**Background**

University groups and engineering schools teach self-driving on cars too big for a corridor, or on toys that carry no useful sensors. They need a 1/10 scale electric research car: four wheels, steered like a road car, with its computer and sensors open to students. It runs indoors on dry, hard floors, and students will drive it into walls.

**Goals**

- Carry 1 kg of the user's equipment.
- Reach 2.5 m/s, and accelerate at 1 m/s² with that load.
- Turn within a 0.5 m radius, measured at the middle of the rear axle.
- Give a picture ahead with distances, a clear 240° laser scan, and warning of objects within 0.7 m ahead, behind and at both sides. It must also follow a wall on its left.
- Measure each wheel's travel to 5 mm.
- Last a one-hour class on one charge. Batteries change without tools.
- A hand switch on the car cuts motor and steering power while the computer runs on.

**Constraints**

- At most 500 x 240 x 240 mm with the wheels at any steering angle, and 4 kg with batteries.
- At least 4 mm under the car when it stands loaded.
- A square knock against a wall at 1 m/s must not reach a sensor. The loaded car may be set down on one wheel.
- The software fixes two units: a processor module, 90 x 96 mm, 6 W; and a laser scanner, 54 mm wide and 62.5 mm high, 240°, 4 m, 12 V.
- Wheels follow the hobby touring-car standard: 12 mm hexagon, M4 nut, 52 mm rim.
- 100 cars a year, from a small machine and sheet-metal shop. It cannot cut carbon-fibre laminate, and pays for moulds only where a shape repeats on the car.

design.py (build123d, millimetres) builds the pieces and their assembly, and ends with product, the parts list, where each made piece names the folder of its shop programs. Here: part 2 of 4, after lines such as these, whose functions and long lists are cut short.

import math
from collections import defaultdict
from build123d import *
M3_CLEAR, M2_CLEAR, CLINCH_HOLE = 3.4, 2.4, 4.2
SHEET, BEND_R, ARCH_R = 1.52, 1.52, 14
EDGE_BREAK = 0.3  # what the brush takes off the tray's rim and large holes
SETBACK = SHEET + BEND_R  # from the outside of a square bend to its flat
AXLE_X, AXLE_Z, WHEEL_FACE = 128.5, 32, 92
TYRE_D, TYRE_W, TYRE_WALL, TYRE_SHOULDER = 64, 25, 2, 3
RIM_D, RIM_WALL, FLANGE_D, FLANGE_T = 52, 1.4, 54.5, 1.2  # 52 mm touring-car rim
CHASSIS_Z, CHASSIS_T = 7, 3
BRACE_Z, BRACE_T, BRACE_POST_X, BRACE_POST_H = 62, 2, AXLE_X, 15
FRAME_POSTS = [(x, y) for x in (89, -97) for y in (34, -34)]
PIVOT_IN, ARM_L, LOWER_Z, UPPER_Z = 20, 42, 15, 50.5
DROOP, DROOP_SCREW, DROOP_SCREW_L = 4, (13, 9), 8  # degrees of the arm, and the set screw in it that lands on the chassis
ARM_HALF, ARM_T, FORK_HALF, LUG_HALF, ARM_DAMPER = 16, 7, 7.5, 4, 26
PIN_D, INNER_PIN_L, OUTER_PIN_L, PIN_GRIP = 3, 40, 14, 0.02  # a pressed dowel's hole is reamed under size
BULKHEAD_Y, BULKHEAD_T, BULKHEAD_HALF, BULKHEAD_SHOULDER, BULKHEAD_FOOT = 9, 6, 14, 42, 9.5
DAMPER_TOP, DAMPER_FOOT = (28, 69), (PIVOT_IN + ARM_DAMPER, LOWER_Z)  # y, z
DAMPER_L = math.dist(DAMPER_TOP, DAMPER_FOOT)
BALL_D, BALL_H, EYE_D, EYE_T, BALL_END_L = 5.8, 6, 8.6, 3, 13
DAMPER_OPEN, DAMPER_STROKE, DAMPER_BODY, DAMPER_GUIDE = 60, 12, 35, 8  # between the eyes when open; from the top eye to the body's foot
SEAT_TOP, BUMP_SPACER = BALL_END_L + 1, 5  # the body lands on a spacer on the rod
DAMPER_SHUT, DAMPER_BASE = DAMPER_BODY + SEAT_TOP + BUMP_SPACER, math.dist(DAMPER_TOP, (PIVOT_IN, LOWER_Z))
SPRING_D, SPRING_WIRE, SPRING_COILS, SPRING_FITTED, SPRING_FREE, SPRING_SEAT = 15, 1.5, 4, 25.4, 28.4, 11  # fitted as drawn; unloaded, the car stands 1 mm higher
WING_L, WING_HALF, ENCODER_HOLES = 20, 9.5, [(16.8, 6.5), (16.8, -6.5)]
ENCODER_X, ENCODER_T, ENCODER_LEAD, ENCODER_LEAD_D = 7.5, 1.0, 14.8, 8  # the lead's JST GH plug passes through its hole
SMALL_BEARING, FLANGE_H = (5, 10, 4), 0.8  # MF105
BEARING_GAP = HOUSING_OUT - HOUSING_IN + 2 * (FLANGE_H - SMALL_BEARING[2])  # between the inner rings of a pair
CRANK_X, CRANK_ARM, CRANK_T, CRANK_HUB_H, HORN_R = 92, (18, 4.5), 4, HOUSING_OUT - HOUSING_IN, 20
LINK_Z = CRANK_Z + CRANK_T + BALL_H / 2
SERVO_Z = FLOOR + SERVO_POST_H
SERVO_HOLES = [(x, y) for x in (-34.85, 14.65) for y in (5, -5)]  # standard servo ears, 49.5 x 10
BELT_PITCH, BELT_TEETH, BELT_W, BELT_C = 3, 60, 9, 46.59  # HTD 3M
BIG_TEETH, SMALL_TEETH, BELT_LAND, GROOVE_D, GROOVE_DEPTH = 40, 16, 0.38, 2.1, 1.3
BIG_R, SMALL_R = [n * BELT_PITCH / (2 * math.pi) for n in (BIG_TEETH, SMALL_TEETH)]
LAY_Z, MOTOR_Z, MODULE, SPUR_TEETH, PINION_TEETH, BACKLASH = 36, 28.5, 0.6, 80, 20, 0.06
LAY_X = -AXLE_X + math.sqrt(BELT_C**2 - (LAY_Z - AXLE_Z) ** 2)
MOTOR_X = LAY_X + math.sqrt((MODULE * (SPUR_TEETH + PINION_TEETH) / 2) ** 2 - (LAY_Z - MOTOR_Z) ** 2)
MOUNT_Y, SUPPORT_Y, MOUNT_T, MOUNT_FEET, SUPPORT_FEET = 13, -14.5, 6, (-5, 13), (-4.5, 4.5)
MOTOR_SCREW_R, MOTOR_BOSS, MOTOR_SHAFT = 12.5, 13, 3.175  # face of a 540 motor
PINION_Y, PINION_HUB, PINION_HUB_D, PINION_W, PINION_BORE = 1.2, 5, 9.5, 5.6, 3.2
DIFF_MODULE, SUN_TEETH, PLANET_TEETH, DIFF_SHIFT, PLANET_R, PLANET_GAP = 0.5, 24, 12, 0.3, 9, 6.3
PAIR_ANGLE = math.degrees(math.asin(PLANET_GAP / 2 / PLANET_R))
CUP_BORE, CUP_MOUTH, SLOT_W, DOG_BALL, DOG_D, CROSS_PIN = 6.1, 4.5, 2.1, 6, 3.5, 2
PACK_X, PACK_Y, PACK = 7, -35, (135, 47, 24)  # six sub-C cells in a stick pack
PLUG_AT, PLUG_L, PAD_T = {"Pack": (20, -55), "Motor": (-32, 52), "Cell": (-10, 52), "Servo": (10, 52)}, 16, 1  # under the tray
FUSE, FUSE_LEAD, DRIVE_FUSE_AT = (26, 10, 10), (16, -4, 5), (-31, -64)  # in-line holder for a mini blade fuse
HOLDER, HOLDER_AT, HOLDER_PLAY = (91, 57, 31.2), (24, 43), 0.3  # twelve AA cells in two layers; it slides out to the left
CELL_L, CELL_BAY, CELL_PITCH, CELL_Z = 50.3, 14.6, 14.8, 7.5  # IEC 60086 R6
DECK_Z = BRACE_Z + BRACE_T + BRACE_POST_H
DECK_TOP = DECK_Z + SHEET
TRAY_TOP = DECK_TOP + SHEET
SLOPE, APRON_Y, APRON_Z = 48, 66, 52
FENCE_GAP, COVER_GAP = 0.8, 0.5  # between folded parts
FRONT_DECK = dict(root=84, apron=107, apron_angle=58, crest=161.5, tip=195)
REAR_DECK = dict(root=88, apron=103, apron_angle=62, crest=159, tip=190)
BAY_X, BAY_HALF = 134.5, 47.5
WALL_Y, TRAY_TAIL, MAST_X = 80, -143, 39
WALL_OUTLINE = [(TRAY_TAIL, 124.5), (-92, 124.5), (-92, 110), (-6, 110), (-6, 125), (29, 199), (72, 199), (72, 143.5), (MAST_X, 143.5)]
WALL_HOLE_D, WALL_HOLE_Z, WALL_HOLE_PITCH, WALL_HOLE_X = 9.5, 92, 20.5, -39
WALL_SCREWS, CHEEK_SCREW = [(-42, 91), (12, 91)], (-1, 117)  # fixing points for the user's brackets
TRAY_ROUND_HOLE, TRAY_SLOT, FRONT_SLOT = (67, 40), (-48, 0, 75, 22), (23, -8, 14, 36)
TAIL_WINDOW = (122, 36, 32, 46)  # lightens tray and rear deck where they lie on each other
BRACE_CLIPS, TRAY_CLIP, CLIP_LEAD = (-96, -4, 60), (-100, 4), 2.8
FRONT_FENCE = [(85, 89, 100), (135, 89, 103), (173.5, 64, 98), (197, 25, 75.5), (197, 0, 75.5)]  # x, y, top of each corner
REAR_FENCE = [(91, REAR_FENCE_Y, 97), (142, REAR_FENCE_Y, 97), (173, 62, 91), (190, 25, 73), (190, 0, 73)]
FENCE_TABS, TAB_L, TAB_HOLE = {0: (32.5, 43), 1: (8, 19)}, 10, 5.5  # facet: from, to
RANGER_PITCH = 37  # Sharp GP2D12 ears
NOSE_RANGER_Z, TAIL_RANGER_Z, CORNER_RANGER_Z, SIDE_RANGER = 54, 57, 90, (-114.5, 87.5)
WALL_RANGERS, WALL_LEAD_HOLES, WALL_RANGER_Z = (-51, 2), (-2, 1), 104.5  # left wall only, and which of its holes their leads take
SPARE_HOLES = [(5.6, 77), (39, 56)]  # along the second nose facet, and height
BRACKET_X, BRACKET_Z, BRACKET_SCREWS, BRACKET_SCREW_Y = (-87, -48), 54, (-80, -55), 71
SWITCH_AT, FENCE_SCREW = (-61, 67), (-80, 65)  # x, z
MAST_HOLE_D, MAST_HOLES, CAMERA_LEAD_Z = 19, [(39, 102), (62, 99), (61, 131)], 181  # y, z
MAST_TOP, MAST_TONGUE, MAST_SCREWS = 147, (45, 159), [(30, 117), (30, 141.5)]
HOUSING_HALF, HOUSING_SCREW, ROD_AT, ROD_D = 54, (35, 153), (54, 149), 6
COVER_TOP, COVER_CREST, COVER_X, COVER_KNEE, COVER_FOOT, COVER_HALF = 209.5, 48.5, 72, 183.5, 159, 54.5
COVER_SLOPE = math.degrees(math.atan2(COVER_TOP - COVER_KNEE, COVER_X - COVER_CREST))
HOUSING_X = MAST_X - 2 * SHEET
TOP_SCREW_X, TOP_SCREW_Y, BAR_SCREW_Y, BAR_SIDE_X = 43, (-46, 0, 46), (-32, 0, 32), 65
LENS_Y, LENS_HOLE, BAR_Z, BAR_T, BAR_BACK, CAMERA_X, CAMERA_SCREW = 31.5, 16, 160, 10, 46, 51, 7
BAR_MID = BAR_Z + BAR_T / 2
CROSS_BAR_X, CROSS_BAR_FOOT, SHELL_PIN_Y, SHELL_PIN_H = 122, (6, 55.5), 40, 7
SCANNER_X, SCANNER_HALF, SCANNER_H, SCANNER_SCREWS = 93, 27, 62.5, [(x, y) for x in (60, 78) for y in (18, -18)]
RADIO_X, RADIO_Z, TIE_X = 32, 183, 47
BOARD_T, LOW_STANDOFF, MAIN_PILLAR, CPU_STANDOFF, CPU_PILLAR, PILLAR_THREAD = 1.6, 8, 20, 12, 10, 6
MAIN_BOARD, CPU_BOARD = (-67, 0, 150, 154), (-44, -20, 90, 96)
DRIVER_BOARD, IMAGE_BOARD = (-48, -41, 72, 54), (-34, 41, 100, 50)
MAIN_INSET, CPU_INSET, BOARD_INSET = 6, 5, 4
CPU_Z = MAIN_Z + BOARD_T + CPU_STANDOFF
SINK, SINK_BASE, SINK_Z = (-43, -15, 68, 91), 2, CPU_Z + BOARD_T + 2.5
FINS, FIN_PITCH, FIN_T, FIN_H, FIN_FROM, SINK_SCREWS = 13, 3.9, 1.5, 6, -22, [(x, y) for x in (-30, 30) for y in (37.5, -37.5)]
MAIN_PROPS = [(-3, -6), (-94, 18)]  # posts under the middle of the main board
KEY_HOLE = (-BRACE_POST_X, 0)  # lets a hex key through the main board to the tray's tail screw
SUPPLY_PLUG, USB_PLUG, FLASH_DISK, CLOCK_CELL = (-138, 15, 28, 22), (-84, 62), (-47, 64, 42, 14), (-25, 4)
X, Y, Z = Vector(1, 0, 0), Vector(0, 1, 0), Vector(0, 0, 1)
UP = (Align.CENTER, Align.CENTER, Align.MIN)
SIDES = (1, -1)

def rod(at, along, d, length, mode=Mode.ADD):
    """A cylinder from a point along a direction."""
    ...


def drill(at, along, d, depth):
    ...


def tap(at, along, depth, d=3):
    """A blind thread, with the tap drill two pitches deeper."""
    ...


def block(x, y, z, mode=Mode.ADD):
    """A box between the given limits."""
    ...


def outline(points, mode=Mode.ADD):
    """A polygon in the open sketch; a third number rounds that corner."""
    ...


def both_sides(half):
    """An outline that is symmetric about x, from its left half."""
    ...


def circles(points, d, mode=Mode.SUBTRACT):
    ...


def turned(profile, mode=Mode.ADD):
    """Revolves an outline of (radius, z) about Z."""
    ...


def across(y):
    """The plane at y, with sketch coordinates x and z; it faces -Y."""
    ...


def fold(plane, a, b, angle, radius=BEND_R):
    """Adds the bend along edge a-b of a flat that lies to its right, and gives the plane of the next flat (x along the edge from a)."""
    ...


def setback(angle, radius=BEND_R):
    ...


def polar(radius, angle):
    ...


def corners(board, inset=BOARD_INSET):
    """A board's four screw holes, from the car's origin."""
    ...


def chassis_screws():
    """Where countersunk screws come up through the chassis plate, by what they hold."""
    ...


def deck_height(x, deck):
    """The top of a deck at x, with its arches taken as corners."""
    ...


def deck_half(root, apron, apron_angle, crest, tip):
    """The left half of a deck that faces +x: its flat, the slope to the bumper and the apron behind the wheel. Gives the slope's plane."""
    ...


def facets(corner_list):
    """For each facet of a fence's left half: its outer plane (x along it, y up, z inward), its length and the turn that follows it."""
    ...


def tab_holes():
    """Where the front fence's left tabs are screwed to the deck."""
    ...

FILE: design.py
def make_front_deck():
    far = FRONT_DECK["crest"] - setback(SLOPE, ARCH_R)
    with BuildPart() as deck:
        deck_half(**FRONT_DECK)
        with BuildSketch(Plane.XY.offset(DECK_Z)):
            outline([(BAY_X, 0), (BAY_X, BAY_HALF, 2), (far, BAY_HALF), (far, 0)])  # wiring bay
            with Locations((104, 44.5)):
                RectangleRounded(18, 11, 1.5)
            circles([FRAME_POSTS[0], (CROSS_BAR_X + CROSS_BAR_FOOT[0], CROSS_BAR_FOOT[1]), *[(p.X, p.Y) for p in tab_holes()]], M3_CLEAR, Mode.ADD)
            circles([(107, 56)], 4, Mode.ADD)
        extrude(amount=SHEET, mode=Mode.SUBTRACT)
        with BuildSketch(Plane(Pos(far, 0, DECK_Z - ARCH_R) * Rot(0, 26, 0))):  # the bay runs on into the arch
            outline([(-8, 0), (-8, BAY_HALF), (0, BAY_HALF, 6), (0, 0)])
        extrude(amount=ARCH_R + 3, mode=Mode.SUBTRACT)
        mirror(about=Plane.XZ)
        drill((BRACE_POST_X, 0, DECK_Z), Z, M3_CLEAR, SHEET)
    return deck.part


def make_rear_deck():  # drawn facing +x
    with BuildPart() as deck:
        deck_half(**REAR_DECK)
        with BuildSketch(Plane.XY.offset(DECK_Z)):
            with Locations(TAIL_WINDOW[:2]):
                RectangleRounded(*TAIL_WINDOW[2:], 6)
        extrude(amount=SHEET, mode=Mode.SUBTRACT)
        mirror(about=Plane.XZ)
        for x, y in [*FRAME_POSTS[2:], (-BRACE_POST_X, 0)]:
            drill((-x, y, DECK_Z), Z, M3_CLEAR, SHEET)
    return deck.part


def fence_half(corner_list, deck, start, holes, tabs):
    """The left half of a fence that stands clear of its deck. start: the outline of its free end, from top to bottom."""
    def foot(plane, u):
        return max(deck_height(plane.from_local_coords((u, 0, depth)).X, deck) for depth in (0, SHEET)) + FENCE_GAP

    begin, low = 0, None
    for k, (plane, length, turn) in enumerate(facets(corner_list)):
        end, tops = length - setback(turn), (corner_list[k][2], corner_list[k + 1][2])
        floor = max(foot(plane, end), 43.5) if turn else low
        lower = start if k == 0 else [(begin, tops[0]), (begin, low)]
        if k in tabs:
            a, b, root = *tabs[k], DECK_TOP + SETBACK
            lower = lower + [(a - 1.6, DECK_TOP + FENCE_GAP), (a - 1.6, root + 1.6, 0.7), (a, root + 1.6, 0.7), (a, root), (b, root), (b, root + 1.6, 0.7), (b + 1.6, root + 1.6, 0.7), (b + 1.6, DECK_TOP + FENCE_GAP)]
        if k == 1:
            lower = lower + [((deck["crest"] - plane.from_local_coords((0, 0, SHEET)).X) / plane.x_dir.X, DECK_TOP + FENCE_GAP)]
        with BuildSketch(plane) as facet:
            outline([*lower, (end, floor), (end, tops[1])])
            for u, z, d in holes.get(k, ()):
                circles([(u, z)], d)
        extrude(facet.sketch, amount=SHEET)
        if k in tabs:
            with BuildSketch(fold(plane, (b, root), (a, root), 90)) as tab:
                outline([(0, 0), (b - a, 0), (b - a, TAB_L, 2), (0, TAB_L, 2)])
                circles([((b - a) / 2, TAB_HOLE)], M3_CLEAR)
            extrude(tab.sketch, amount=SHEET)
        if turn:
            fold(plane, (end, tops[1]), (end, floor), turn)
        begin, low = setback(turn), floor


def end_ranger_holes(corner_list, z):
    half = corner_list[-2][1]
    return [(half - RANGER_PITCH / 2, z, M3_CLEAR)]


def make_front_fence():
    x, _, top = FRONT_FENCE[0]
    middle = facets(FRONT_FENCE)[1][1] / 2
    start = [(0, top, 1), (0, 50, 1.5), (4, 50, 1.5), (4, deck_height(x + 4, FRONT_DECK) + 2 * FENCE_GAP), (FRONT_DECK["apron"] - x - 3, DECK_TOP - 3.4, 12), (FRONT_DECK["apron"] - x + 5, DECK_TOP + FENCE_GAP, 12)]
    holes = {0: [(7, 87, 2.5), (44, 91, 2.5)], 1: [(middle + s * RANGER_PITCH / 2, CORNER_RANGER_Z, M3_CLEAR) for s in SIDES], 2: [(u, z, M3_CLEAR) for u, z in SPARE_HOLES], 3: end_ranger_holes(FRONT_FENCE, NOSE_RANGER_Z)}
    with BuildPart() as fence:
        fence_half(FRONT_FENCE, FRONT_DECK, start, holes, FENCE_TABS)
        mirror(about=Plane.XZ)
    return fence.part


def make_rear_fence():  # drawn facing +x
    x, _, top = REAR_FENCE[0]
    screw = (-FENCE_SCREW[0] - x, FENCE_SCREW[1])
    start = [(0, top, 1), (0, 86, 2), (-9, 85, 4), (screw[0] - 6, 68, 8), (screw[0] - 5, 59, 4), (-1, 59), (REAR_DECK["apron"] - x - 2.5, DECK_TOP - 3, 12), (REAR_DECK["apron"] - x + 5, DECK_TOP + FENCE_GAP, 12)]
    holes = {0: [(*screw, M3_CLEAR), *[(-SIDE_RANGER[0] - x + s * RANGER_PITCH / 2, SIDE_RANGER[1], M3_CLEAR) for s in SIDES]], 1: [(30, 80, 2.5)], 3: end_ranger_holes(REAR_FENCE, TAIL_RANGER_Z)}
    with BuildPart() as fence:
        fence_half(REAR_FENCE, REAR_DECK, start, holes, {})
        plane = facets(REAR_FENCE)[2][0]
        with BuildSketch(plane):
            with Locations((27, 71)):
                SlotOverall(13, 6, rotation=-25)
        extrude(amount=SHEET, mode=Mode.SUBTRACT)
        mirror(about=Plane.XZ)
    return fence.part


def rim_of(sheet, flats, bends):
    """The cut edges round a folded sheet, on both faces: those that only one of its flats and bends has."""
    edges = [e for face in sheet.faces().sort_by(SortBy.AREA)[-2 * (flats + bends):] for e in face.outer_wire().edges()]
    return [e for e in edges if edges.count(e) == 1 and e.length > 2 * EDGE_BREAK]


def make_tray(brushed=True):  # the middle deck, with both side walls and mast cheeks folded up from it
    floor, edge, root = Plane.XY.offset(DECK_TOP), WALL_Y - SETBACK, DECK_TOP + SETBACK
    with BuildPart() as tray:
        with BuildSketch(floor):
            outline([(TRAY_TAIL, 0), (TRAY_TAIL, edge), (85, edge, 3), (94, 63, 3), (94, 0)])
            circles([TRAY_ROUND_HOLE], 25)
            with Locations((44, 52)):
                SlotOverall(9, 4, mode=Mode.SUBTRACT)
            with Locations((-TAIL_WINDOW[0], TAIL_WINDOW[1])):
                RectangleRounded(*TAIL_WINDOW[2:], 6, mode=Mode.SUBTRACT)
            circles([FRAME_POSTS[0], FRAME_POSTS[2], *[(x, BRACKET_SCREW_Y) for x in BRACKET_SCREWS], *[p for p in SCANNER_SCREWS if p[1] > 0]], M3_CLEAR)
        extrude(amount=SHEET)
        fold(floor, (TRAY_TAIL, edge), (MAST_X, edge), 90)
        with BuildSketch(across(WALL_Y)):
            outline([(TRAY_TAIL, root), *[(x, z, 6 if z == 199 else 1) for x, z in WALL_OUTLINE], (MAST_X, root)])
            circles([(WALL_HOLE_X + k * WALL_HOLE_PITCH, WALL_HOLE_Z) for k in (-3, -2, -1, 1, 2, 3)], WALL_HOLE_D)
            circles([*MAST_SCREWS, ROD_AT, *WALL_SCREWS, CHEEK_SCREW], M3_CLEAR)
            circles([(SIDE_RANGER[0] - RANGER_PITCH / 2, SIDE_RANGER[1])], CLINCH_HOLE)
            circles([(31, 108)], 2.5)
        extrude(amount=SHEET)
        mirror(about=Plane.XZ)
        with BuildSketch(floor):
            for x, y, length, width in (TRAY_SLOT, FRONT_SLOT):
                with Locations((x, y)):
                    RectangleRounded(length, width, 5)  # ways for the leads and their plugs
        extrude(amount=SHEET, mode=Mode.SUBTRACT)
        drill((-BRACE_POST_X, 0, DECK_TOP), Z, M3_CLEAR, SHEET)
        for x, y in corners(MAIN_BOARD, MAIN_INSET) + MAIN_PROPS + corners(DRIVER_BOARD) + corners(IMAGE_BOARD):
            drill((x, y, DECK_TOP), Z, CLINCH_HOLE, SHEET)
        for x in WALL_RANGERS:
            for s in SIDES:
                drill((x + s * RANGER_PITCH / 2, WALL_Y, WALL_RANGER_Z), -Y, M3_CLEAR, SHEET)
        if brushed:
            for ahead in (True, False):  # the floor ahead of the walls, then the walls and the tail
                chamfer([e for e in rim_of(tray.part, flats=3, bends=2) if (e.center().X > MAST_X + EDGE_BREAK and e.center().Z < root) == ahead], EDGE_BREAK)
            chamfer([e for e in tray.edges().filter_by(GeomType.CIRCLE) if e.is_closed and e.radius > CLINCH_HOLE], EDGE_BREAK)  # the holes that a finger enters
    return tray.part


def make_left_switch_bracket():
    a, b = BRACKET_X
    with BuildPart() as bracket:
        with BuildSketch(across(WALL_Y)):
            outline([(a, DECK_TOP - SETBACK), (b, DECK_TOP - SETBACK), (b, BRACKET_Z, 1.5), (a, BRACKET_Z, 1.5)])
            circles([SWITCH_AT], 6.2)
            circles([FENCE_SCREW], M3_CLEAR)
        extrude(amount=SHEET)
        with BuildSketch(fold(across(WALL_Y), (a, DECK_TOP - SETBACK), (b, DECK_TOP - SETBACK), 90)):
            outline([(0, 0), (b - a, 0), (b - a, 11, 2), (0, 11, 2)])
            circles([(x - a, WALL_Y - SETBACK - BRACKET_SCREW_Y) for x in BRACKET_SCREWS], M3_CLEAR)
        extrude(amount=SHEET)
    return bracket.part


def make_right_switch_bracket():
    with BuildPart() as bracket:
        add(mirror(make_left_switch_bracket(), about=Plane.XZ, mode=Mode.PRIVATE))
    return bracket.part


def make_mast_plate():
    face, edge, low = Plane(origin=(MAST_X, 0, 0), x_dir=-Y, z_dir=-X), WALL_Y - SHEET - SETBACK, 110
    half, top = MAST_TONGUE
    with BuildPart() as mast:
        with BuildSketch(face):
            outline([(0, TRAY_TOP), (edge, TRAY_TOP, 1), (edge, MAST_TOP), (half, MAST_TOP, 2), (half, top, 4), (0, top)])
            circles(MAST_HOLES, MAST_HOLE_D)
            circles([HOUSING_SCREW], M3_CLEAR)
        extrude(amount=SHEET)
        with BuildSketch(fold(face, (edge, MAST_TOP), (edge, low), 90)):
            outline([(0, 0), (MAST_TOP - low, 0), (MAST_TOP - low, 12, 2), (0, 12, 2)])
            circles([(MAST_TOP - z, MAST_X - SETBACK - x) for x, z in MAST_SCREWS], CLINCH_HOLE)
        extrude(amount=SHEET)
        mirror(about=Plane.XZ)
    return mast.part


def make_camera_housing():
    back, edge, low, top = Plane.YZ.offset(HOUSING_X), HOUSING_HALF - SETBACK, MAST_TOP + 0.3, COVER_TOP - SHEET
    root, shelf, front = HOUSING_X + SETBACK, HOUSING_HALF - SETBACK - 1.6, COVER_X - SHEET - COVER_GAP
    inset = (SHEET + COVER_GAP) * math.tan(math.radians(COVER_SLOPE) / 2), (SHEET + COVER_GAP) * math.tan(math.radians(90 - COVER_SLOPE) / 2)
    with BuildPart() as housing:
        with BuildSketch(back):
            outline([(0, low), (edge, low), (edge, top - SETBACK - 1.6), (shelf + 1.2, top - SETBACK - 1.6), (shelf + 1.2, top - SETBACK), (0, top - SETBACK)])
            circles([HOUSING_SCREW], M3_CLEAR)
            circles([(LENS_Y, CAMERA_LEAD_Z)], WALL_HOLE_D)  # way for the camera's lead
        extrude(amount=SHEET)
        with BuildSketch(fold(back, (0, top - SETBACK), (shelf + 1.2, top - SETBACK), 90)):
            outline([(0, 0), (shelf + 1.2, 0), (shelf + 1.2, 8.3, 1), (0, 8.3)])
        extrude(amount=SHEET)
        fold(back, (edge, top - SETBACK - 1.6), (edge, low), 90)
        with BuildSketch(across(HOUSING_HALF)):
            outline([(root, low), (root, top - SETBACK - 1.6), (root + 1.5, top - COVER_GAP), (COVER_CREST - inset[0], top - COVER_GAP, 2), (front, COVER_KNEE - inset[1], 2), (front, 153, 4), (62, 143, 4), (45, 143, 2), (42, low)])
            circles([(51, 181)], 17)
            circles([(BAR_SIDE_X, BAR_MID)], M3_CLEAR)
            circles([ROD_AT], ROD_D + 0.2)
        extrude(amount=SHEET)
        mirror(about=Plane.XZ)
        for y in TOP_SCREW_Y:
            drill((TOP_SCREW_X, y, top), -Z, CLINCH_HOLE, SHEET)
    return housing.part


def make_camera_cover():
    top, crest = Plane.XY.offset(COVER_TOP - SHEET), COVER_CREST - setback(COVER_SLOPE)
    run = math.dist((COVER_CREST, COVER_TOP), (COVER_X, COVER_KNEE)) - setback(COVER_SLOPE) - setback(90 - COVER_SLOPE)
    drop = COVER_KNEE - setback(90 - COVER_SLOPE)
    a, b = COVER_HALF - LENS_Y - LENS_HOLE / 2, COVER_HALF - LENS_Y + LENS_HOLE / 2  # a lens window, from the cover's end
    with BuildPart() as cover:
        with BuildSketch(top):
            outline([(HOUSING_X + 1, 0), (HOUSING_X + 1, COVER_HALF, 1), (crest, COVER_HALF), (crest, 0)])
        extrude(amount=SHEET)
        slope = fold(top, (crest, COVER_HALF), (crest, 0), -COVER_SLOPE)
        with BuildSketch(slope):
            outline([(0, 0), (COVER_HALF, 0), (COVER_HALF, run), (b, run), (b, run - 10, 6), (a, run - 10, 6), (a, run), (0, run)])
        extrude(amount=SHEET)
        fold(slope, (b, run), (COVER_HALF, run), COVER_SLOPE - 90)
        with BuildSketch(fold(slope, (0, run), (a, run), COVER_SLOPE - 90)):
            outline([(0, 0), (COVER_HALF, 0), (COVER_HALF, drop - COVER_FOOT), (0, drop - COVER_FOOT, 2)])
            circles([(COVER_HALF - LENS_Y, 0)], LENS_HOLE)
        extrude(amount=SHEET)
        mirror(about=Plane.XZ)
        for y in TOP_SCREW_Y:
            drill((TOP_SCREW_X, y, COVER_TOP), -Z, M3_CLEAR, SHEET)
        for y in BAR_SCREW_Y:
            drill((COVER_X, y, BAR_MID), -X, M3_CLEAR, SHEET)
    return cover.part


def make_camera_bar():  # keeps both cameras in line; origin under the middle of its front face
    half, back = HOUSING_HALF - SHEET, BAR_BACK - COVER_X + SHEET
    with BuildPart() as bar:
        with BuildSketch():
            outline(both_sides([(0, half), (-11, half, 2), (back, 44, 2), (back, 19, 2), (-11, 15, 3)]))
            circles([(CAMERA_X - COVER_X + SHEET, s * LENS_Y + i * CAMERA_SCREW) for s in SIDES for i in SIDES], M3_CLEAR)
        extrude(amount=BAR_T)
        for y in BAR_SCREW_Y:
            tap((0, y, BAR_T / 2), -X, 5.5)
        for s in SIDES:
            tap((BAR_SIDE_X - COVER_X + SHEET, s * half, BAR_T / 2), -Y * s, 5.5)
    return bar.part


def make_cross_bar():  # stiffens the front deck and carries the pins for the body shell
    x, y = CROSS_BAR_FOOT
    with BuildPart() as bar:
        with BuildSketch():
            for s in SIDES:
                outline([(-7, s * 36, 1), (7, s * 36, 1), (7, s * 47, 2), (x + 4.5, s * 47, 1), (x + 4.5, s * (y + 4.5), 2), (-7, s * (y + 4.5), 2)])
        extrude(amount=2)
        with BuildSketch():
            with Locations(*[(0, s * 43) for s in SIDES]):
                RectangleRounded(14, 14, 1)
        extrude(amount=12)
        block((-3, 3), (-37, 37), (4, 10))
        for s in SIDES:
            drill((x, s * y, 0), Z, M3_CLEAR, 2)
            drill((-7, s * SHELL_PIN_Y, SHELL_PIN_H), X, 5 - PIN_GRIP, 14)
            drill((1, s * 46, 12), -Z, 4, 12)
    return bar.part


# ================================================================ boards and heat sink
def bare_board(board, inset=BOARD_INSET, more=()):
    x, y, length, width = board
    with BuildPart() as plate:
        with BuildSketch():
            RectangleRounded(length, width, 2)
            circles([(a - x, b - y) for a, b in [*corners(board, inset), *more]], 3.2)
        extrude(amount=BOARD_T)
    return plate.part


def make_main_board():
    return bare_board(MAIN_BOARD, MAIN_INSET, [*MAIN_PROPS, KEY_HOLE, *corners(CPU_BOARD, CPU_INSET)])


def make_driver_board():
    return bare_board(DRIVER_BOARD)


def make_image_board():
    return bare_board(IMAGE_BOARD)


def make_encoder_board():  # origin on the axle
    with BuildPart() as board:
        with BuildSketch():
            outline(both_sides([(WING_L, WING_HALF, 1), (ENCODER_X, WING_HALF, 1)]))
            circles(ENCODER_HOLES, 2.2)
        extrude(amount=ENCODER_T)
    return board.part


def sink_section():
    half, fins = SINK[2] / 2, [FIN_FROM + k * FIN_PITCH for k in reversed(range(FINS))]
    comb = [p for x in fins for p in ((x + FIN_T / 2, SINK_BASE, 0.5), (x + FIN_T / 2, SINK_BASE + FIN_H, 0.5), (x - FIN_T / 2, SINK_BASE + FIN_H, 0.5), (x - FIN_T / 2, SINK_BASE, 0.5))]
    return [(-half, 0), (half, 0), (half, SINK_BASE), *comb, (-half, SINK_BASE)]


def make_heat_sink():
    with BuildPart() as sink:
        with BuildSketch(Plane.XZ):
            outline(sink_section())
        extrude(amount=SINK[3] / 2, both=True)
        for x, y in SINK_SCREWS:
            drill((x, y, 0), Z, M3_CLEAR, SINK_BASE)
    return sink.part


# ================================================================ bought parts: screws and nuts
def shank(d, length, start=0.0):
    return [(d / 2, -start), (d / 2, 0.1 * d - length), (0.4 * d, -length), (0, -length)]


def hex_socket(top, af, depth):
    with BuildSketch(Plane.XY.offset(top)) as socket:
        RegularPolygon(af / 2, 6, major_radius=False)
    extrude(socket.sketch, amount=-depth, mode=Mode.SUBTRACT)


def make_button_screw(length):  # ISO 7380 M3
    with BuildPart() as screw:
        turned([(0, 1.65), (1.2, 1.65), (2.1, 1.15), (2.6, 0.66), (2.85, 0.25), (2.85, 0), *shank(3, length)])
        hex_socket(1.65, 2, 1.1)
    return screw.part


def make_sunk_screw(d, length):  # ISO 10642
    with BuildPart() as screw:
        turned([(0, 0), (1.12 * d, 0), *shank(d, length, 0.62 * d)])
        hex_socket(0, 2 if d == 3 else 1.3, 0.37 * d)
    return screw.part


def make_encoder_screw():  # ISO 7045 M2 x 5
    with BuildPart() as screw:
        turned([(0, 1.6), (1.2, 1.6), (2, 0.7), (2, 0), *shank(2, 5)])
        block((-1, 1), (-0.25, 0.25), (0.7, 2), Mode.SUBTRACT)
        block((-0.25, 0.25), (-1, 1), (0.7, 2), Mode.SUBTRACT)
    return screw.part


def make_set_screw(length):  # ISO 4026 M3
    with BuildPart() as screw:
        turned([(0, 0), *shank(3, length)])
        hex_socket(0, 1.5, 1.2)
    return screw.part


def make_nut(d, af, high, collar=0.0):  # ISO 4032, or ISO 10511 with a collar
    with BuildPart() as nut:
        with BuildSketch():
            RegularPolygon(af / 2, 6, major_radius=False)
        extrude(amount=high)
        turned([(0, 0), (af / 2, 0), (0.58 * af, 0.06 * af), (0.58 * af, high - 0.06 * af), (af / 2, high), (0, high)], Mode.INTERSECT)
        if collar:
            turned([(0, high), (0.47 * af, high), (0.47 * af, high + collar - 0.5), (0.4 * af, high + collar), (0, high + collar)])
        drill((0, 0, 0), Z, d, high + collar)
    return nut.part


def make_clinch_nut():
    with BuildPart() as nut:
        turned([(1.5, -0.9), (CLINCH_HOLE / 2, -0.9), (CLINCH_HOLE / 2, 0), (3.15, 0), (3.15, 1.5), (1.5, 1.5)])
    return nut.part


def make_sleeve(bore, d, length):  # spacers, shims, clinch standoffs, ring magnets
    with BuildPart() as sleeve:
        turned([(bore / 2, 0), (d / 2, 0), (d / 2, length), (bore / 2, length)])
    return sleeve.part


def make_grommet(hole):  # snaps into a hole in the sheet; origin in the sheet's face
    r = hole / 2
    with BuildPart() as grommet:
        turned([(r - 0.8, -SHEET - 0.8), (r, -SHEET - 0.8), (r + 0.5, -SHEET), (r, -SHEET), (r, 0), (r + 1, 0), (r + 1, 0.8, 0.5), (r - 0.8, 0.8, 0.5)])
    return grommet.part


def make_lead_bush():  # rubber, slit to go round the lead and squeezed into the hole behind an encoder; origin under its lip
    r = ENCODER_LEAD_D / 2 + 0.1
    with BuildPart() as bush:
        turned([(2, -5.8), (r, -5.8), (r, 0), (r + 0.7, 0), (r + 0.7, 0.8, 0.5), (2, 0.8, 0.5)])
        block((-0.05, 0.05), (0, r + 1), (-6, 1), Mode.SUBTRACT)
    return bush.part


def make_edging(slot):  # rubber channel round a slot in the tray; origin in the tray's underside
    _, _, length, width = slot
    with BuildPart() as edging:
        for z, high, lip in ((-0.8, 0.8, 0.5), (0, SHEET, 0), (SHEET, 0.8, 1.2)):
            with BuildSketch(Plane.XY.offset(z)):
                RectangleRounded(length + 2 * lip, width + 2 * lip, 5 + lip)
                RectangleRounded(length - 1.4, width - 1.4, 4.3, mode=Mode.SUBTRACT)
            extrude(amount=high)
    return edging.part


def make_cable_clip():  # self-adhesive; the leads run along x and are pressed in from the side
    top = 2 * CLIP_LEAD
    with BuildPart() as clip:
        with BuildSketch(Plane.YZ):
            outline([(-7, 0), (7, 0), (7, 1), (-6, 1), (-6, top - 1), (6, top - 1), (6, 1.8), (7, 1.8), (7, top, 1), (-7, top, 1)])
        extrude(amount=5, both=True)
    return clip.part


def make_thumb_screw(length):  # DIN 464 M3
    with BuildPart() as screw:
        turned([(0, 7.5), (5.7, 7.5), (6, 7.2), (6, 5.3), (5.7, 5), (3, 5), (3, 0), *shank(3, length)])
        with Locations((0, 0, 6.25)), PolarLocations(6, 34):
            Box(0.6, 0.6, 2.5, rotation=(0, 0, 45), mode=Mode.SUBTRACT)  # knurl
    return screw.part


def make_spring_pin(length):  # ISO 8752, as it sits in its drilled hole
    r = CROSS_PIN / 2
    with BuildPart() as pin:
        turned([(r - 0.4, 0), (r - 0.2, 0), (r, 0.45), (r, length - 0.45), (r - 0.2, length), (r - 0.4, length)])
        block((-0.12, 0.12), (0, r), (0, length), Mode.SUBTRACT)
    return pin.part


def make_hex_standoff(length):
    with BuildPart() as standoff:
        with BuildSketch():
            RegularPolygon(2.75, 6, major_radius=False)
            Circle(1.5, mode=Mode.SUBTRACT)
        extrude(amount=length)
    return standoff.part


def make_pillar(length):  # a stud below, a tapped hole above
    with BuildPart() as pillar:
        with BuildSketch():
            RegularPolygon(2.75, 6, major_radius=False)
        extrude(amount=length)
        turned([(0, 0), *shank(3, PILLAR_THREAD)])
        drill((0, 0, length), -Z, 3, PILLAR_THREAD)
    return pillar.part


def make_dowel(d, length):  # ISO 2338
    with BuildPart() as pin:
        rod((0, 0, 0), Z, d, length)
        chamfer(pin.edges().filter_by(GeomType.CIRCLE), 0.1 * d)
    return pin.part


# ================================================================ bought parts: running gear
def make_inner_ring(size):
    bore, d, wide = size
    r, mid = bore / 2 + 0.15 * (d - bore), wide / 2
    with BuildPart() as inner:
        turned([(bore / 2, 0), (r, 0), (r, mid - 0.6), (r - 0.3, mid - 0.3), (r - 0.3, mid + 0.3), (r, mid + 0.6), (r, wide), (bore / 2, wide)])
    return inner.part


def make_outer_ring(size, flange=0.0):  # with its balls and shields; a flange lies at z = 0
    bore, d, wide = size
    shield, ring = bore / 2 + 0.15 * (d - bore) + 0.03, d / 2 - 0.15 * (d - bore)
    lip = [(d / 2 + flange, 0), (d / 2 + flange, flange), (d / 2, flange)] if flange else [(d / 2, 0)]
    with BuildPart() as outer:
        turned([(shield, 0.2), (ring, 0.2), (ring, 0), *lip, (d / 2, wide), (ring, wide), (ring, wide - 0.2), (shield, wide - 0.2),
                (shield, wide / 2 + 0.58), (shield - 0.3, wide / 2 + 0.28), (shield - 0.3, wide / 2 - 0.28), (shield, wide / 2 - 0.58)])
    return outer.part


def make_pivot_ball():
    with BuildPart() as ball:
        Sphere(BALL_D / 2)
        Cylinder(1.95, BALL_H)
        Cylinder(1.53, BALL_H, mode=Mode.SUBTRACT)
    return ball.part


def eye(at, along):
    """The ring that snaps over a pivot ball."""
    rod(Vector(at) - along * EYE_T / 2, along, EYE_D, EYE_T)
    with Locations(at):
        Sphere(BALL_D / 2 + 0.03, mode=Mode.SUBTRACT)


def make_ball_end():  # the shank points along +x
    with BuildPart() as end:
        rod((5, 0, 0), X, 5, BALL_END_L - 5)
        block((3, 5), (-2, 2), (-EYE_T / 2, EYE_T / 2))
        eye((0, 0, 0), Z)
        drill((BALL_END_L, 0, 0), -X, 3, 7)
    return end.part


def make_turnbuckle(centres):  # between ball ends whose eyes are that far apart
    with BuildPart() as link:
        rod((7, 0, 0), X, 3, centres - 14)
        block((centres / 2 - 2, centres / 2 + 2), (-2, 2), (-2, 2))
    return link.part


def damper_travel():
    """How much of its stroke the damper uses: in to the bump spacer, and out until the droop screw lands."""
    y, z = polar(ARM_DAMPER, -DROOP)
    return DAMPER_L - DAMPER_SHUT, math.dist(DAMPER_TOP, (PIVOT_IN + y, LOWER_Z + z)) - DAMPER_L


def make_damper_body():  # origin at the lower eye, z along the rod
    foot = DAMPER_L - DAMPER_BODY
    low, high = foot + DAMPER_GUIDE, foot + DAMPER_GUIDE + DAMPER_STROKE + 1.5
    with BuildPart() as body:
        turned([(1.53, foot), (4, foot), (5.5, foot + 2), (5.5, DAMPER_L - 7), (4, DAMPER_L - 5.5), (0, DAMPER_L - 5.5), (0, high), (4.5, high), (4.5, low), (1.53, low)])
        block((-EYE_T / 2, EYE_T / 2), (-2.5, 2.5), (DAMPER_L - 6, DAMPER_L - 3))
        eye((0, 0, DAMPER_L), X)
    return body.part


def make_spring_collar():  # sets the ride height
    with BuildPart() as collar:
        turned([(5.5, 0), (SPRING_D / 2, 0), (SPRING_D / 2, 3.5), (SPRING_D / 2 - 0.5, 4), (5.5, 4)])
    return collar.part


def make_damper_rod():  # its foot screws into a ball end
    piston = DAMPER_OPEN - DAMPER_BODY + DAMPER_GUIDE
    with BuildPart() as plunger:
        turned([(0, 7), (1.5, 7), (1.5, piston), (4.45, piston), (4.45, piston + 1.5), (0, piston + 1.5)])
    return plunger.part


def make_spring_seat():  # sits over that ball end's shank
    r = SPRING_D / 2
    with BuildPart() as seat:
        turned([(2.55, SPRING_SEAT - 2), (4, SPRING_SEAT - 2), (r, SPRING_SEAT - 1), (r, SPRING_SEAT), (5.8, SPRING_SEAT), (5.8, SEAT_TOP), (1.55, SEAT_TOP), (1.55, BALL_END_L), (2.55, BALL_END_L)])
    return seat.part


def make_motor():  # origin in its face, the shaft toward +z; the encoder sits on its tail
    with BuildPart() as motor:
        turned([(1.61, 4.5), (MOTOR_BOSS / 2, 4.5), (MOTOR_BOSS / 2, 0), (17.9, 0, 0.9), (17.9, -43), (17.4, -43), (17.4, -50), (11, -50), (11, -59, 1), (0, -59), (0, -5.5), (1.61, -5.5)])
        for s in SIDES:
            drill((s * MOTOR_SCREW_R, 0, 0), -Z, 3, 4)
            block((-1.8, 1.8), (s * 14, s * 14.4), (-56, -50))  # terminals
            block((-6, 6), (s * 16, s * 18), (-18, -6), Mode.SUBTRACT)  # cooling windows
    return motor.part

def make_motor_shaft():
    end = MOUNT_Y + MOUNT_T - PINION_Y
    with BuildPart() as shaft:
        rod((0, 0, -5.4), Z, MOTOR_SHAFT, end + 5.4)
        block((1.3, 2), (-2, 2), (8, end), Mode.SUBTRACT)
    return shaft.part


def make_small_pulley():
    tips = SMALL_R - BELT_LAND
    with BuildPart() as pulley:
        turned([(2.51, 0), (6, 0), (6, 7), (9, 7), (9, 8.2), (tips, 8.2), (tips, 18.5), (9, 18.5), (9, 19.7), (2.51, 19.7)])
        with BuildSketch(Plane.XY.offset(8.2)):
            with PolarLocations(tips - GROOVE_DEPTH + GROOVE_D / 2 + 1, SMALL_TEETH):
                SlotCenterToCenter(2, GROOVE_D)
        extrude(amount=10.3, mode=Mode.SUBTRACT)
        drill((0, 0, 3.5), X, 3, 6)
    return pulley.part


BELT_LEAN = math.asin((BIG_R - SMALL_R) / BELT_C)
BELT_RUN = BELT_C * math.cos(BELT_LEAN)


def belt_point(s, h):
    """The point s along the belt from where it leaves the big pulley's top, and h outside the pitch line."""
    a, s = BELT_LEAN, s % (BELT_TEETH * BELT_PITCH)
    wrap = SMALL_R * (math.pi - 2 * a)
    if s < BELT_RUN:
        return (BIG_R + h) * math.sin(a) + s * math.cos(a), (BIG_R + h) * math.cos(a) - s * math.sin(a)
    if s < BELT_RUN + wrap:
        turn = math.pi / 2 - a - (s - BELT_RUN) / SMALL_R
        return BELT_C + (SMALL_R + h) * math.cos(turn), (SMALL_R + h) * math.sin(turn)
    s -= BELT_RUN + wrap
    if s < BELT_RUN:
        return BELT_C + (SMALL_R + h) * math.sin(a) - s * math.cos(a), -(SMALL_R + h) * math.cos(a) - s * math.sin(a)
    turn = a - math.pi / 2 - (s - BELT_RUN) / BIG_R
    return (BIG_R + h) * math.cos(turn), (BIG_R + h) * math.sin(turn)


def make_belt(first_tooth):
    tooth = [(-1.05, 0), (-0.85, 0.55), (-0.35, 1.15), (0.35, 1.15), (0.85, 0.55), (1.05, 0)]
    inside = [belt_point(first_tooth + k * BELT_PITCH + u, -BELT_LAND - depth) for k in range(BELT_TEETH) for u, depth in tooth]
    big, small = belt_point(0, 0.8), belt_point(BELT_RUN, 0.8)
    with BuildPart() as belt:
        with BuildSketch():
            with BuildLine():
                Line(big, small)
                ThreePointArc(small, (BELT_C + SMALL_R + 0.8, 0), (small[0], -small[1]))
                Line((small[0], -small[1]), (big[0], -big[1]))
                ThreePointArc((big[0], -big[1]), (-BIG_R - 0.8, 0), big)
            make_face()
            outline(inside, Mode.SUBTRACT)
        extrude(amount=BELT_W / 2, both=True)
    return belt.part


def make_servo_case():  # origin on the output, under the ears
    with BuildPart() as case:
        with BuildSketch(Plane.XY.offset(-26.7)):
            with Locations((-10.1, 0)):
                RectangleRounded(40.4, 20, 1)
        extrude(amount=36.7)
        with BuildSketch():
            with Locations((-10.1, 0)):
                RectangleRounded(54.5, 20, 1.6)
            circles(SERVO_HOLES, M3_CLEAR)  # eyelets
        extrude(amount=2.5)
        rod((0, 0, 10), Z, 13, 1.6)
        rod((-8, 0, 10), Z, 10, 1.6)
        drill((0, 0, 11.6), -Z, 6, 4)
    return case.part


def spline(mode):
    """The servo's 25-tooth spline."""
    with BuildSketch(Plane.XY.offset(12)) as teeth:
        outline([polar(2.95 if k % 2 else 2.7, 7.2 * k) for k in range(50)])
    extrude(teeth.sketch, amount=3.4, mode=mode)


def make_servo_output():
    with BuildPart() as output:
        rod((0, 0, 7.7), Z, 5.9, 4.3)
        spline(Mode.ADD)
        drill((0, 0, 15.4), -Z, 3, 5)
    return output.part


def make_servo_saver():  # its spring and cam are inside
    low = LINK_Z + BALL_H / 2 - SERVO_Z
    with BuildPart() as horn:
        rod((0, 0, 12), Z, 14, low + 4 - 12)
        with BuildSketch(Plane.XY.offset(low)):
            outline([(-5.5, 0), (5.5, 0), (3.8, HORN_R + 4, 3.4), (-3.8, HORN_R + 4, 3.4)])
            circles([(0, HORN_R)], 3.1)
        extrude(amount=4)
        spline(Mode.SUBTRACT)
        drill((0, 0, 12), Z, 3.2, 8)
    return horn.part


def make_tyre_insert():
    with BuildPart() as insert:
        turned([(RIM_D / 2 + 0.05, -3), (TYRE_D / 2 - TYRE_WALL, -3, 1), (TYRE_D / 2 - TYRE_WALL, 2.7 - TYRE_W, 1), (RIM_D / 2 + 0.05, 2.7 - TYRE_W)])
    return insert.part


# ================================================================ bought parts: supply, sensors, computer
def make_drive_pack():
    length, width, high = PACK
    with BuildPart() as pack:
        with BuildSketch(Plane.YZ.offset(-length / 2)):
            with Locations((0, high / 2)):
                SlotOverall(width, high)
        extrude(amount=length)
        fillet(pack.faces().filter_by(Axis.X).edges(), 3)
        for x in (-length / 2 + 9, -21, 21, length / 2 - 9):  # the sleeve sinks in between the cells
            with BuildSketch(Plane.YZ.offset(x - 0.5)):
                with Locations((0, high / 2)):
                    SlotOverall(width + 2, high - 1)
                    SlotOverall(width - 1, high - 0.5, mode=Mode.SUBTRACT)
            extrude(amount=1, mode=Mode.SUBTRACT)
    return pack.part


CELL_X, CELL_LAYERS = [CELL_PITCH * (k - 2.5) for k in range(6)], {-1: CELL_Z, 1: HOLDER[2] - CELL_Z}


def make_cell_holder():  # open above and below; its springs press on the cells' ends
    length, width, high = HOLDER
    with BuildPart() as holder:
        block((-length / 2, length / 2), (-width / 2, width / 2), (0, high))
        for way, z in CELL_LAYERS.items():
            block((-3 * CELL_PITCH, 3 * CELL_PITCH), (-CELL_L / 2, CELL_L / 2), (z, z + way * CELL_Z), Mode.SUBTRACT)
            for x in CELL_X:
                drill((x, -CELL_L / 2, z), Y, CELL_BAY, CELL_L)
    return holder.part


def make_fuse_holder():  # the fuse is under the cap; origin in its back
    (length, width, high), (end, y, z) = FUSE, FUSE_LEAD
    with BuildPart() as holder:
        block((-length / 2, length / 2), (y - width / 2, y + width / 2), (0, high))
        block((-9, 9), (y + width / 2, y + width / 2 + 10), (0.5, high - 0.5))  # cap
        fillet(holder.edges().filter_by(Axis.Z).group_by(Axis.Y)[-1], 2)
        rod((-end, y, z), X, 5, 2 * end)  # sleeves of the leads
    return holder.part


def make_cell():
    with BuildPart() as cell:
        turned([(0, 0), (7.15, 0, 0.4), (7.15, 49.1, 0.4), (2.55, 49.1), (2.55, CELL_L), (0, CELL_L)])
    return cell.part


def make_toggle_switch():  # origin in the panel's outer face
    with BuildPart() as switch:
        block((-6.5, 6.5), (-4, 4), (-12, -SHEET))
        for x in (-4.7, 0, 4.7):
            block((x - 0.4, x + 0.4), (-1, 1), (-16, -12))
        rod((0, 0, -SHEET), Z, 6, 5 + SHEET)
        turned([(0, 5), (1.35, 5), (1.6, 14.7, 1.2), (0, 14.7)])
    return switch.part


def make_ranger():  # infrared range sensor; origin in the middle of its back, plug toward +y
    with BuildPart() as sensor:
        with BuildSketch():
            SlotOverall(44.5, 7.5)
            circles([(s * RANGER_PITCH / 2, 0) for s in SIDES], 3.2)
        extrude(amount=1.5)
        block((-14.75, 14.75), (-6.5, 6.5), (0, 6.3))
        block((-14.75, 14.75), (-4.2, 4.2), (6.3, 13.5))
        block((-6, 6), (6.5, 12.4), (0, 1.2))
        block((-13.2, 2), (-3, 3), (12.3, 13.5), Mode.SUBTRACT)  # receiver's window
        block((3.6, 5), (-4.2, 4.2), (8, 13.5), Mode.SUBTRACT)
        drill((10, 0, 13.5), -Z, 6, 1.5)  # emitter
        with Locations((10, 0, 10.6)):
            Sphere(2.7)
    return sensor.part


def make_ranger_plug():
    with BuildPart() as plug:
        block((-5, 5), (6.5, 13.5), (1.2, 6))
        chamfer(plug.edges().filter_by(Axis.Y), 0.6)
    return plug.part


def scanner_plan(back, radius):
    """The scanner seen from above, from x = back to its nose."""
    outline(both_sides([(back - SCANNER_X, SCANNER_HALF, 1), (21.5, SCANNER_HALF, radius)]))


def make_scanner_body():  # origin under the mirror's axis
    with BuildPart() as body:
        with BuildSketch():
            scanner_plan(55, 17)
        extrude(amount=31)
        fillet(body.faces().sort_by(Axis.Z)[-1].edges().filter_by_position(Axis.X, -30, 30), 0.9)
        block((55 - SCANNER_X, 66 - SCANNER_X), (-SCANNER_HALF, SCANNER_HALF), (0, SCANNER_H - 8))
        turned([(0, 31), (21, 31), (21, 35), (20, 36), (0, 36)])
        with BuildSketch(Plane.XY.offset(28)):  # seam under the base's lid
            scanner_plan(66, 17)
            outline(both_sides([(65 - SCANNER_X, SCANNER_HALF - 0.4), (21.1, SCANNER_HALF - 0.4, 16.6)]), Mode.SUBTRACT)
        extrude(amount=0.5, mode=Mode.SUBTRACT)
        for s in SIDES:  # seam between the base and the back
            block((65.5 - SCANNER_X, 67.2 - SCANNER_X), (s * (SCANNER_HALF - 0.4), s * SCANNER_HALF), (0, 31), Mode.SUBTRACT)
        for x, y in SCANNER_SCREWS:
            drill((x - SCANNER_X, y, 0), Z, 3, 6)
    return body.part


def make_scanner_window():
    with BuildPart() as window:
        turned([(0, 36), (18, 36), (18, 43), (18.6, 43.5), (20, SCANNER_H - 8), (0, SCANNER_H - 8)])
    return window.part


def make_scanner_cap():
    back = MAST_X + 0.5 - SCANNER_X
    with BuildPart() as cap:
        with BuildSketch(Plane.XY.offset(SCANNER_H - 8)):
            with BuildLine():
                ThreePointArc(polar(21, 78), (21, 0), polar(21, -78))
                for s in SIDES:
                    Spline(polar(21, s * 78), (-12, s * 22.5), (-27, s * SCANNER_HALF), tangents=[polar(1, s * 168), polar(1, s * 172)])
                Polyline((-27, SCANNER_HALF), (back, SCANNER_HALF), (back, -SCANNER_HALF), (-27, -SCANNER_HALF))
            make_face()
        extrude(amount=8)
        chamfer(cap.faces().sort_by(Axis.Z)[-1].edges(), 2.2)
        block((back, 55 - SCANNER_X), (-SCANNER_HALF, SCANNER_HALF), (0, SCANNER_H - 8))
        drill((0, 0, SCANNER_H), -Z, 20, 0.6)
        for angle in (0, 120, 240):
            drill((*polar(14.5, angle), SCANNER_H), -Z, 4, 2)
        drill((-18.5, 4.5, SCANNER_H), -Z, 2.5, 0.5)  # lamp
    return cap.part


def make_camera():  # origin under its middle
    with BuildPart() as camera:
        block((-9, 7), (-12, 12), (0, 24))
        rod((7, 0, 12), X, 14, 10)
        drill((17, 0, 12), -X, 10, 1.5)
        for s in SIDES:
            drill((0, s * CAMERA_SCREW, 0), Z, 3, 7)
    return camera.part


def make_radio():  # a USB stick; origin at its plug's shoulder, on its pad
    with BuildPart() as stick:
        block((0, 55), (-9, 0), (-11, 11))
        fillet(stick.edges().filter_by(Axis.X), 1.5)
        block((-11, 0), (-7.5, -3), (-6, 6))
    return stick.part


def make_radio_cap():
    with BuildPart() as cap:
        block((55, 63), (-9, 0), (-11, 11))
        fillet(cap.edges().filter_by(Axis.Y).group_by(Axis.X)[-1], 3)
    return cap.part


def make_usb_socket():  # the moulded end of the grey cable
    with BuildPart() as socket:
        block((-24, 0), (-11, 0), (-11, 11))
        fillet(socket.edges().filter_by(Axis.Y).group_by(Axis.X)[0], 3)
        rod((-24, -5.5, 0), -X, 9, 10)
        for k in range(3):
            rod((-26.5 - 2.6 * k, -5.5, 0), -X, 10, 1.4)
        for k in range(5):
            block((-20 + 2.6 * k, -19 + 2.6 * k), (-11, -10.5), (-7, 7), Mode.SUBTRACT)  # grip
        block((-11, 0), (-7.48, -3.02), (-6, 6), Mode.SUBTRACT)  # its springs grip the plug
    return socket.part


def make_cable_tie():  # round the radio and the left cheek
    low, high, inner = WALL_OUTLINE[-1][1], WALL_OUTLINE[5][1], WALL_Y - SHEET
    loop = [(WALL_Y, low), (WALL_Y, high), (inner, high), (inner - PAD_T - 9, RADIO_Z + 11), (inner - PAD_T - 9, RADIO_Z - 11), (inner, low)]
    with BuildPart() as tie:
        with BuildSketch(Plane.YZ):
            outline(loop)
            offset(amount=0.9)
            outline(loop, Mode.SUBTRACT)
        extrude(amount=1.25, both=True)
    return tie.part


def make_processor_board():  # origin under its middle
    x, y, length, width = CPU_BOARD
    high = SINK_Z - CPU_Z
    with BuildPart() as board:
        add(bare_board(CPU_BOARD, CPU_INSET))
        block((-20, 15), (-12, 23), (BOARD_T, high))  # processor
        block((-8, 15), (-36, -16), (BOARD_T, high))  # companion chip
        for a, b in SINK_SCREWS:
            rod((SINK[0] + a - x, SINK[1] + b - y, -2), Z, 5.5, high + 2)
            drill((SINK[0] + a - x, SINK[1] + b - y, -2), Z, 3, high + 2)
    return board.part


def make_processor_headers():  # the black pin rows along the right edge
    with BuildPart() as headers:
        block((-35, 6), (-47.5, -41.5), (BOARD_T, BOARD_T + 5))
        with Locations(*[(-33.5 + 2 * k, y, BOARD_T + 5) for k in range(20) for y in (-45.5, -43.5)]):
            Box(0.9, 0.9, 2, mode=Mode.SUBTRACT)
    return headers.part


def make_processor_chip():
    with BuildPart() as chip:
        Box(6, 5, 2, align=UP)
    return chip.part


def make_processor_socket(length, width, high):  # a white socket with its rows of contacts
    with BuildPart() as socket:
        block((-width / 2, width / 2), (-length / 2, length / 2), (0, high))
        for s in SIDES:
            block((s * width / 8, s * width / 4), (2 - length / 2, length / 2 - 2), (high - 1.5, high), Mode.SUBTRACT)
    return socket.part


def make_supply_plug():  # in its header; origin on the main board
    _, _, length, width = SUPPLY_PLUG
    with BuildPart() as plug:
        block((0, length / 2), (-width / 2, width / 2), (0, 11))
        block((-length / 2, 0), (1.2 - width / 2, width / 2 - 1.2), (1, 10))
        block((-length / 2 + 3, 4), (-2, 2), (10, 12.6))  # latch
        chamfer(plug.edges().filter_by(Axis.X).group_by(Axis.Z)[-2], 0.8)
    return plug.part


def make_usb_plug():  # in its upright socket; origin on the main board
    with BuildPart() as plug:
        block((-3.6, 3.6), (-7.2, 7.2), (0, 7))
        with BuildSketch(Plane.YZ):
            outline([(-7.8, 7), (7.8, 7), (7.8, 17, 2), (4, 21), (-4, 21), (-7.8, 17, 2)])
        extrude(amount=4.2, both=True)
        turned([(0, 21), (3.8, 21), (3, 26), (0, 26)])
    return plug.part


def make_flash_disk():  # in its socket; origin on the main board
    _, _, length, width = FLASH_DISK
    with BuildPart() as disk:
        block((-length / 2 + 2, length / 2 - 2), (-3, 3), (0, 6))
        with BuildSketch(Plane.XY.offset(6)):
            RectangleRounded(length, width, 1)
        extrude(amount=6)
    return disk.part


def make_plain_part(size):  # relays, resistor, label
    with BuildPart() as part:
        Box(*size, align=UP)
    return part.part


def make_pad(side, thickness):  # foam
    with BuildPart() as pad:
        Box(side, side, thickness, align=UP)
    return pad.part


def make_lead_socket(size):  # origin in its back, at the mouth
    length, width, high = size
    with BuildPart() as socket:
        block((-length, 0), (-width / 2, width / 2), (0, high))
        block((-9, 0), (1 - width / 2, width / 2 - 1), (1, high - 1), Mode.SUBTRACT)
        block((-6, -4), (-1.5, 1.5), (high, high + 0.8))  # nose for the plug's latch
    return socket.part


def make_lead_plug(size):
    _, width, high = size
    with BuildPart() as plug:
        block((-9, 0), (1.05 - width / 2, width / 2 - 1.05), (1.05, high - 1.05))
        block((0, PLUG_L), (-width / 2, width / 2), (0, high))
        block((2, 5), (-2.5, 2.5), (high, high + 1.8))
        block((-7.5, 10), (-2.5, 2.5), (high + 0.9, high + 1.8))  # latch
        block((-7.5, -6.05), (-2.5, 2.5), (high + 0.3, high + 0.9))
    return plug.part


def make_clock_cell():
    with BuildPart() as cell:
        rod((0, 0, 0), Z, 21, 4.5)
        fillet(cell.faces().sort_by(Axis.Z)[-1].edges(), 1.5)
    return cell.part


# ================================================================ where every copy goes, on which body, and in what order
PLACES, BODIES, JOINS = defaultdict(list), defaultdict(list, frame=[]), []
JOINTS, LOOPS, COUPLES, SPRINGS, STOPS = [], [], [], [], []
CORNERS = {(1, 1): "front left", (1, -1): "front right", (-1, 1): "rear left", (-1, -1): "rear right"}


def at(point, z=Z, x=None):
    return Location(Plane(origin=point, z_dir=z, x_dir=x))


def spun(point, side, angle=0.0):
    """A part whose z lies along y, to the left or the right; its x is turned up from forward by the angle."""
    c, s = polar(1, angle)
    return at(point, Y * side, (c, 0, s))


def put(piece, place=Location(), body="frame"):
    PLACES[piece].append(place)
    BODIES[body].append(f"{piece}-{len(PLACES[piece])}")
    return BODIES[body][-1]


def step(copies, way=Z, travel=30, **more):
    return {"put": [copies] if isinstance(copies, str) else copies, "from": list(way), "travel": travel, **more}


def group(name, steps, way=Z, travel=60):
    return [{"group": name, "steps": steps}, step("@" + name, way, travel)]


def fasten(piece, points, way, body="frame", travel=30):
    """Screws, nuts, spacers or posts that all come from one side."""
    return step([put(piece, at(p, way), body) for p in points], way, travel)


def join(first, second, how):
    JOINS.append([first, second, how])
    return first


def joint(name, kind, on, where, axis, **more):
    JOINTS.append({"name": name, "type": kind, "on": on, "moves": name, "at": list(where), "axis": list(axis), **more})
    return name


def from_below(what, piece="Sunk screw M3x8"):
    return fasten(piece, [(x, y, CHASSIS_Z) for x, y in what], -Z)


def grommet(hole, place, sheet):
    return step(join(put(f"Grommet {hole}", place), sheet, "snap"), Plane(place).z_dir, 10)


def stuck(what, place, host):
    """Sticks a copy on with a foam pad. Gives the pad's step."""
    pad = join(put("Foam pad", place), host, "glue")
    join(what, pad, "glue")
    return step(pad, Plane(place).z_dir, 8)


def bearing(kind, place, outer_body, inner_body, housing=None, shaft=None):
    """Both rings of a bearing, pressed either into a housing or onto a shaft; the other ring is a sliding fit."""
    rings = [put(f"{kind} outer ring", place, outer_body), put(f"{kind} inner ring", place, inner_body)]
    join(rings[0] if housing else rings[1], housing or shaft, "press")
    return step(rings, Plane(place).z_dir * (-1 if housing else 1), 12)


def bearing_pair(place, housing, outer_body, inner_body):
    """Two flanged bearings with a spacer between them, in a housing that begins at that place and runs along its z."""
    first, way = place * Pos(0, 0, -FLANGE_H), Plane(place).z_dir
    return [bearing("Flanged bearing", first, outer_body, inner_body, housing), step(put("Bearing spacer", first * Pos(0, 0, SMALL_BEARING[2]), inner_body), way, 12),
            bearing("Flanged bearing", first * at((0, 0, 2 * SMALL_BEARING[2] + BEARING_GAP), -Z), outer_body, inner_body, housing)]


def ball_link(name, rod_piece, a, b, on_a, on_b):
    """A turnbuckle with jam nuts between two ball ends, as a joint at a and a loop at b."""
    a, b = Vector(a), Vector(b)
    way = (b - a).normalized()
    joint(name, "ball", on_a, a, way)
    LOOPS.append({"between": [name, on_b], "at": list(b), "type": "ball"})
    ends = [step([put("Ball end", at(p, Z, d), name), put("Pivot ball", at(p), on)], -d, 12) for p, d, on in ((a, way, on_a), (b, -way, on_b))]
    nuts = [step(put("Nut M3", at(p + d * BALL_END_L, d), name), -d, 12) for p, d in ((a, way), (b, -way))]
    return [step(put(rod_piece, at(a, Z, way), name)), *nuts, *ends]


def meshing(teeth, phase, other_teeth, toward):
    """Where the other gear has a tooth, if this one has a tooth at phase and the other lies toward that angle."""
    return toward + 180 + 180 / other_teeth - (phase - toward) * teeth / other_teeth


def upward(angle, pitch):
    """The tooth that is nearest the top."""
    return angle + pitch * round((90 - angle) / pitch)


def planet_phases(case):
    first = meshing(SUN_TEETH, 0, PLANET_TEETH, case - PAIR_ANGLE)
    second = meshing(PLANET_TEETH, first, PLANET_TEETH, case + 90)
    return first, second, meshing(PLANET_TEETH, second, SUN_TEETH, case + PAIR_ANGLE + 180)


CASE_ANGLE = -(planet_phases(0)[2] % (360 / SUN_TEETH)) / 2  # both drive cups have their slots level
BELT_ANGLE = math.degrees(math.atan2(LAY_Z - AXLE_Z, LAY_X + AXLE_X))
BELT_LEAVES = BELT_ANGLE + 90 - math.degrees(BELT_LEAN)
FIRST_TOOTH = math.radians((BELT_LEAVES - CASE_ANGLE) % (360 / BIG_TEETH)) * BIG_R
LAY_ANGLE = upward(BELT_LEAVES - math.degrees((FIRST_TOOTH - BELT_RUN) / SMALL_R), 360 / SMALL_TEETH)
MOTOR_ANGLE = upward(meshing(SPUR_TEETH, LAY_ANGLE, PINION_TEETH, math.degrees(math.atan2(MOTOR_Z - LAY_Z, MOTOR_X - LAY_X))), 360 / PINION_TEETH)


def side_of(side):
    return Rot(0, 0, 0 if side > 0 else 180)


def bulkhead(end, side):
    name = put("Bulkhead", Pos(end * AXLE_X, side * BULKHEAD_Y, AXLE_Z) * side_of(side))
    feet = [p for p in chassis_screws()["bulkheads"] if p[0] * end > 0 and p[1] * side > 0]
    return name, from_below(feet)
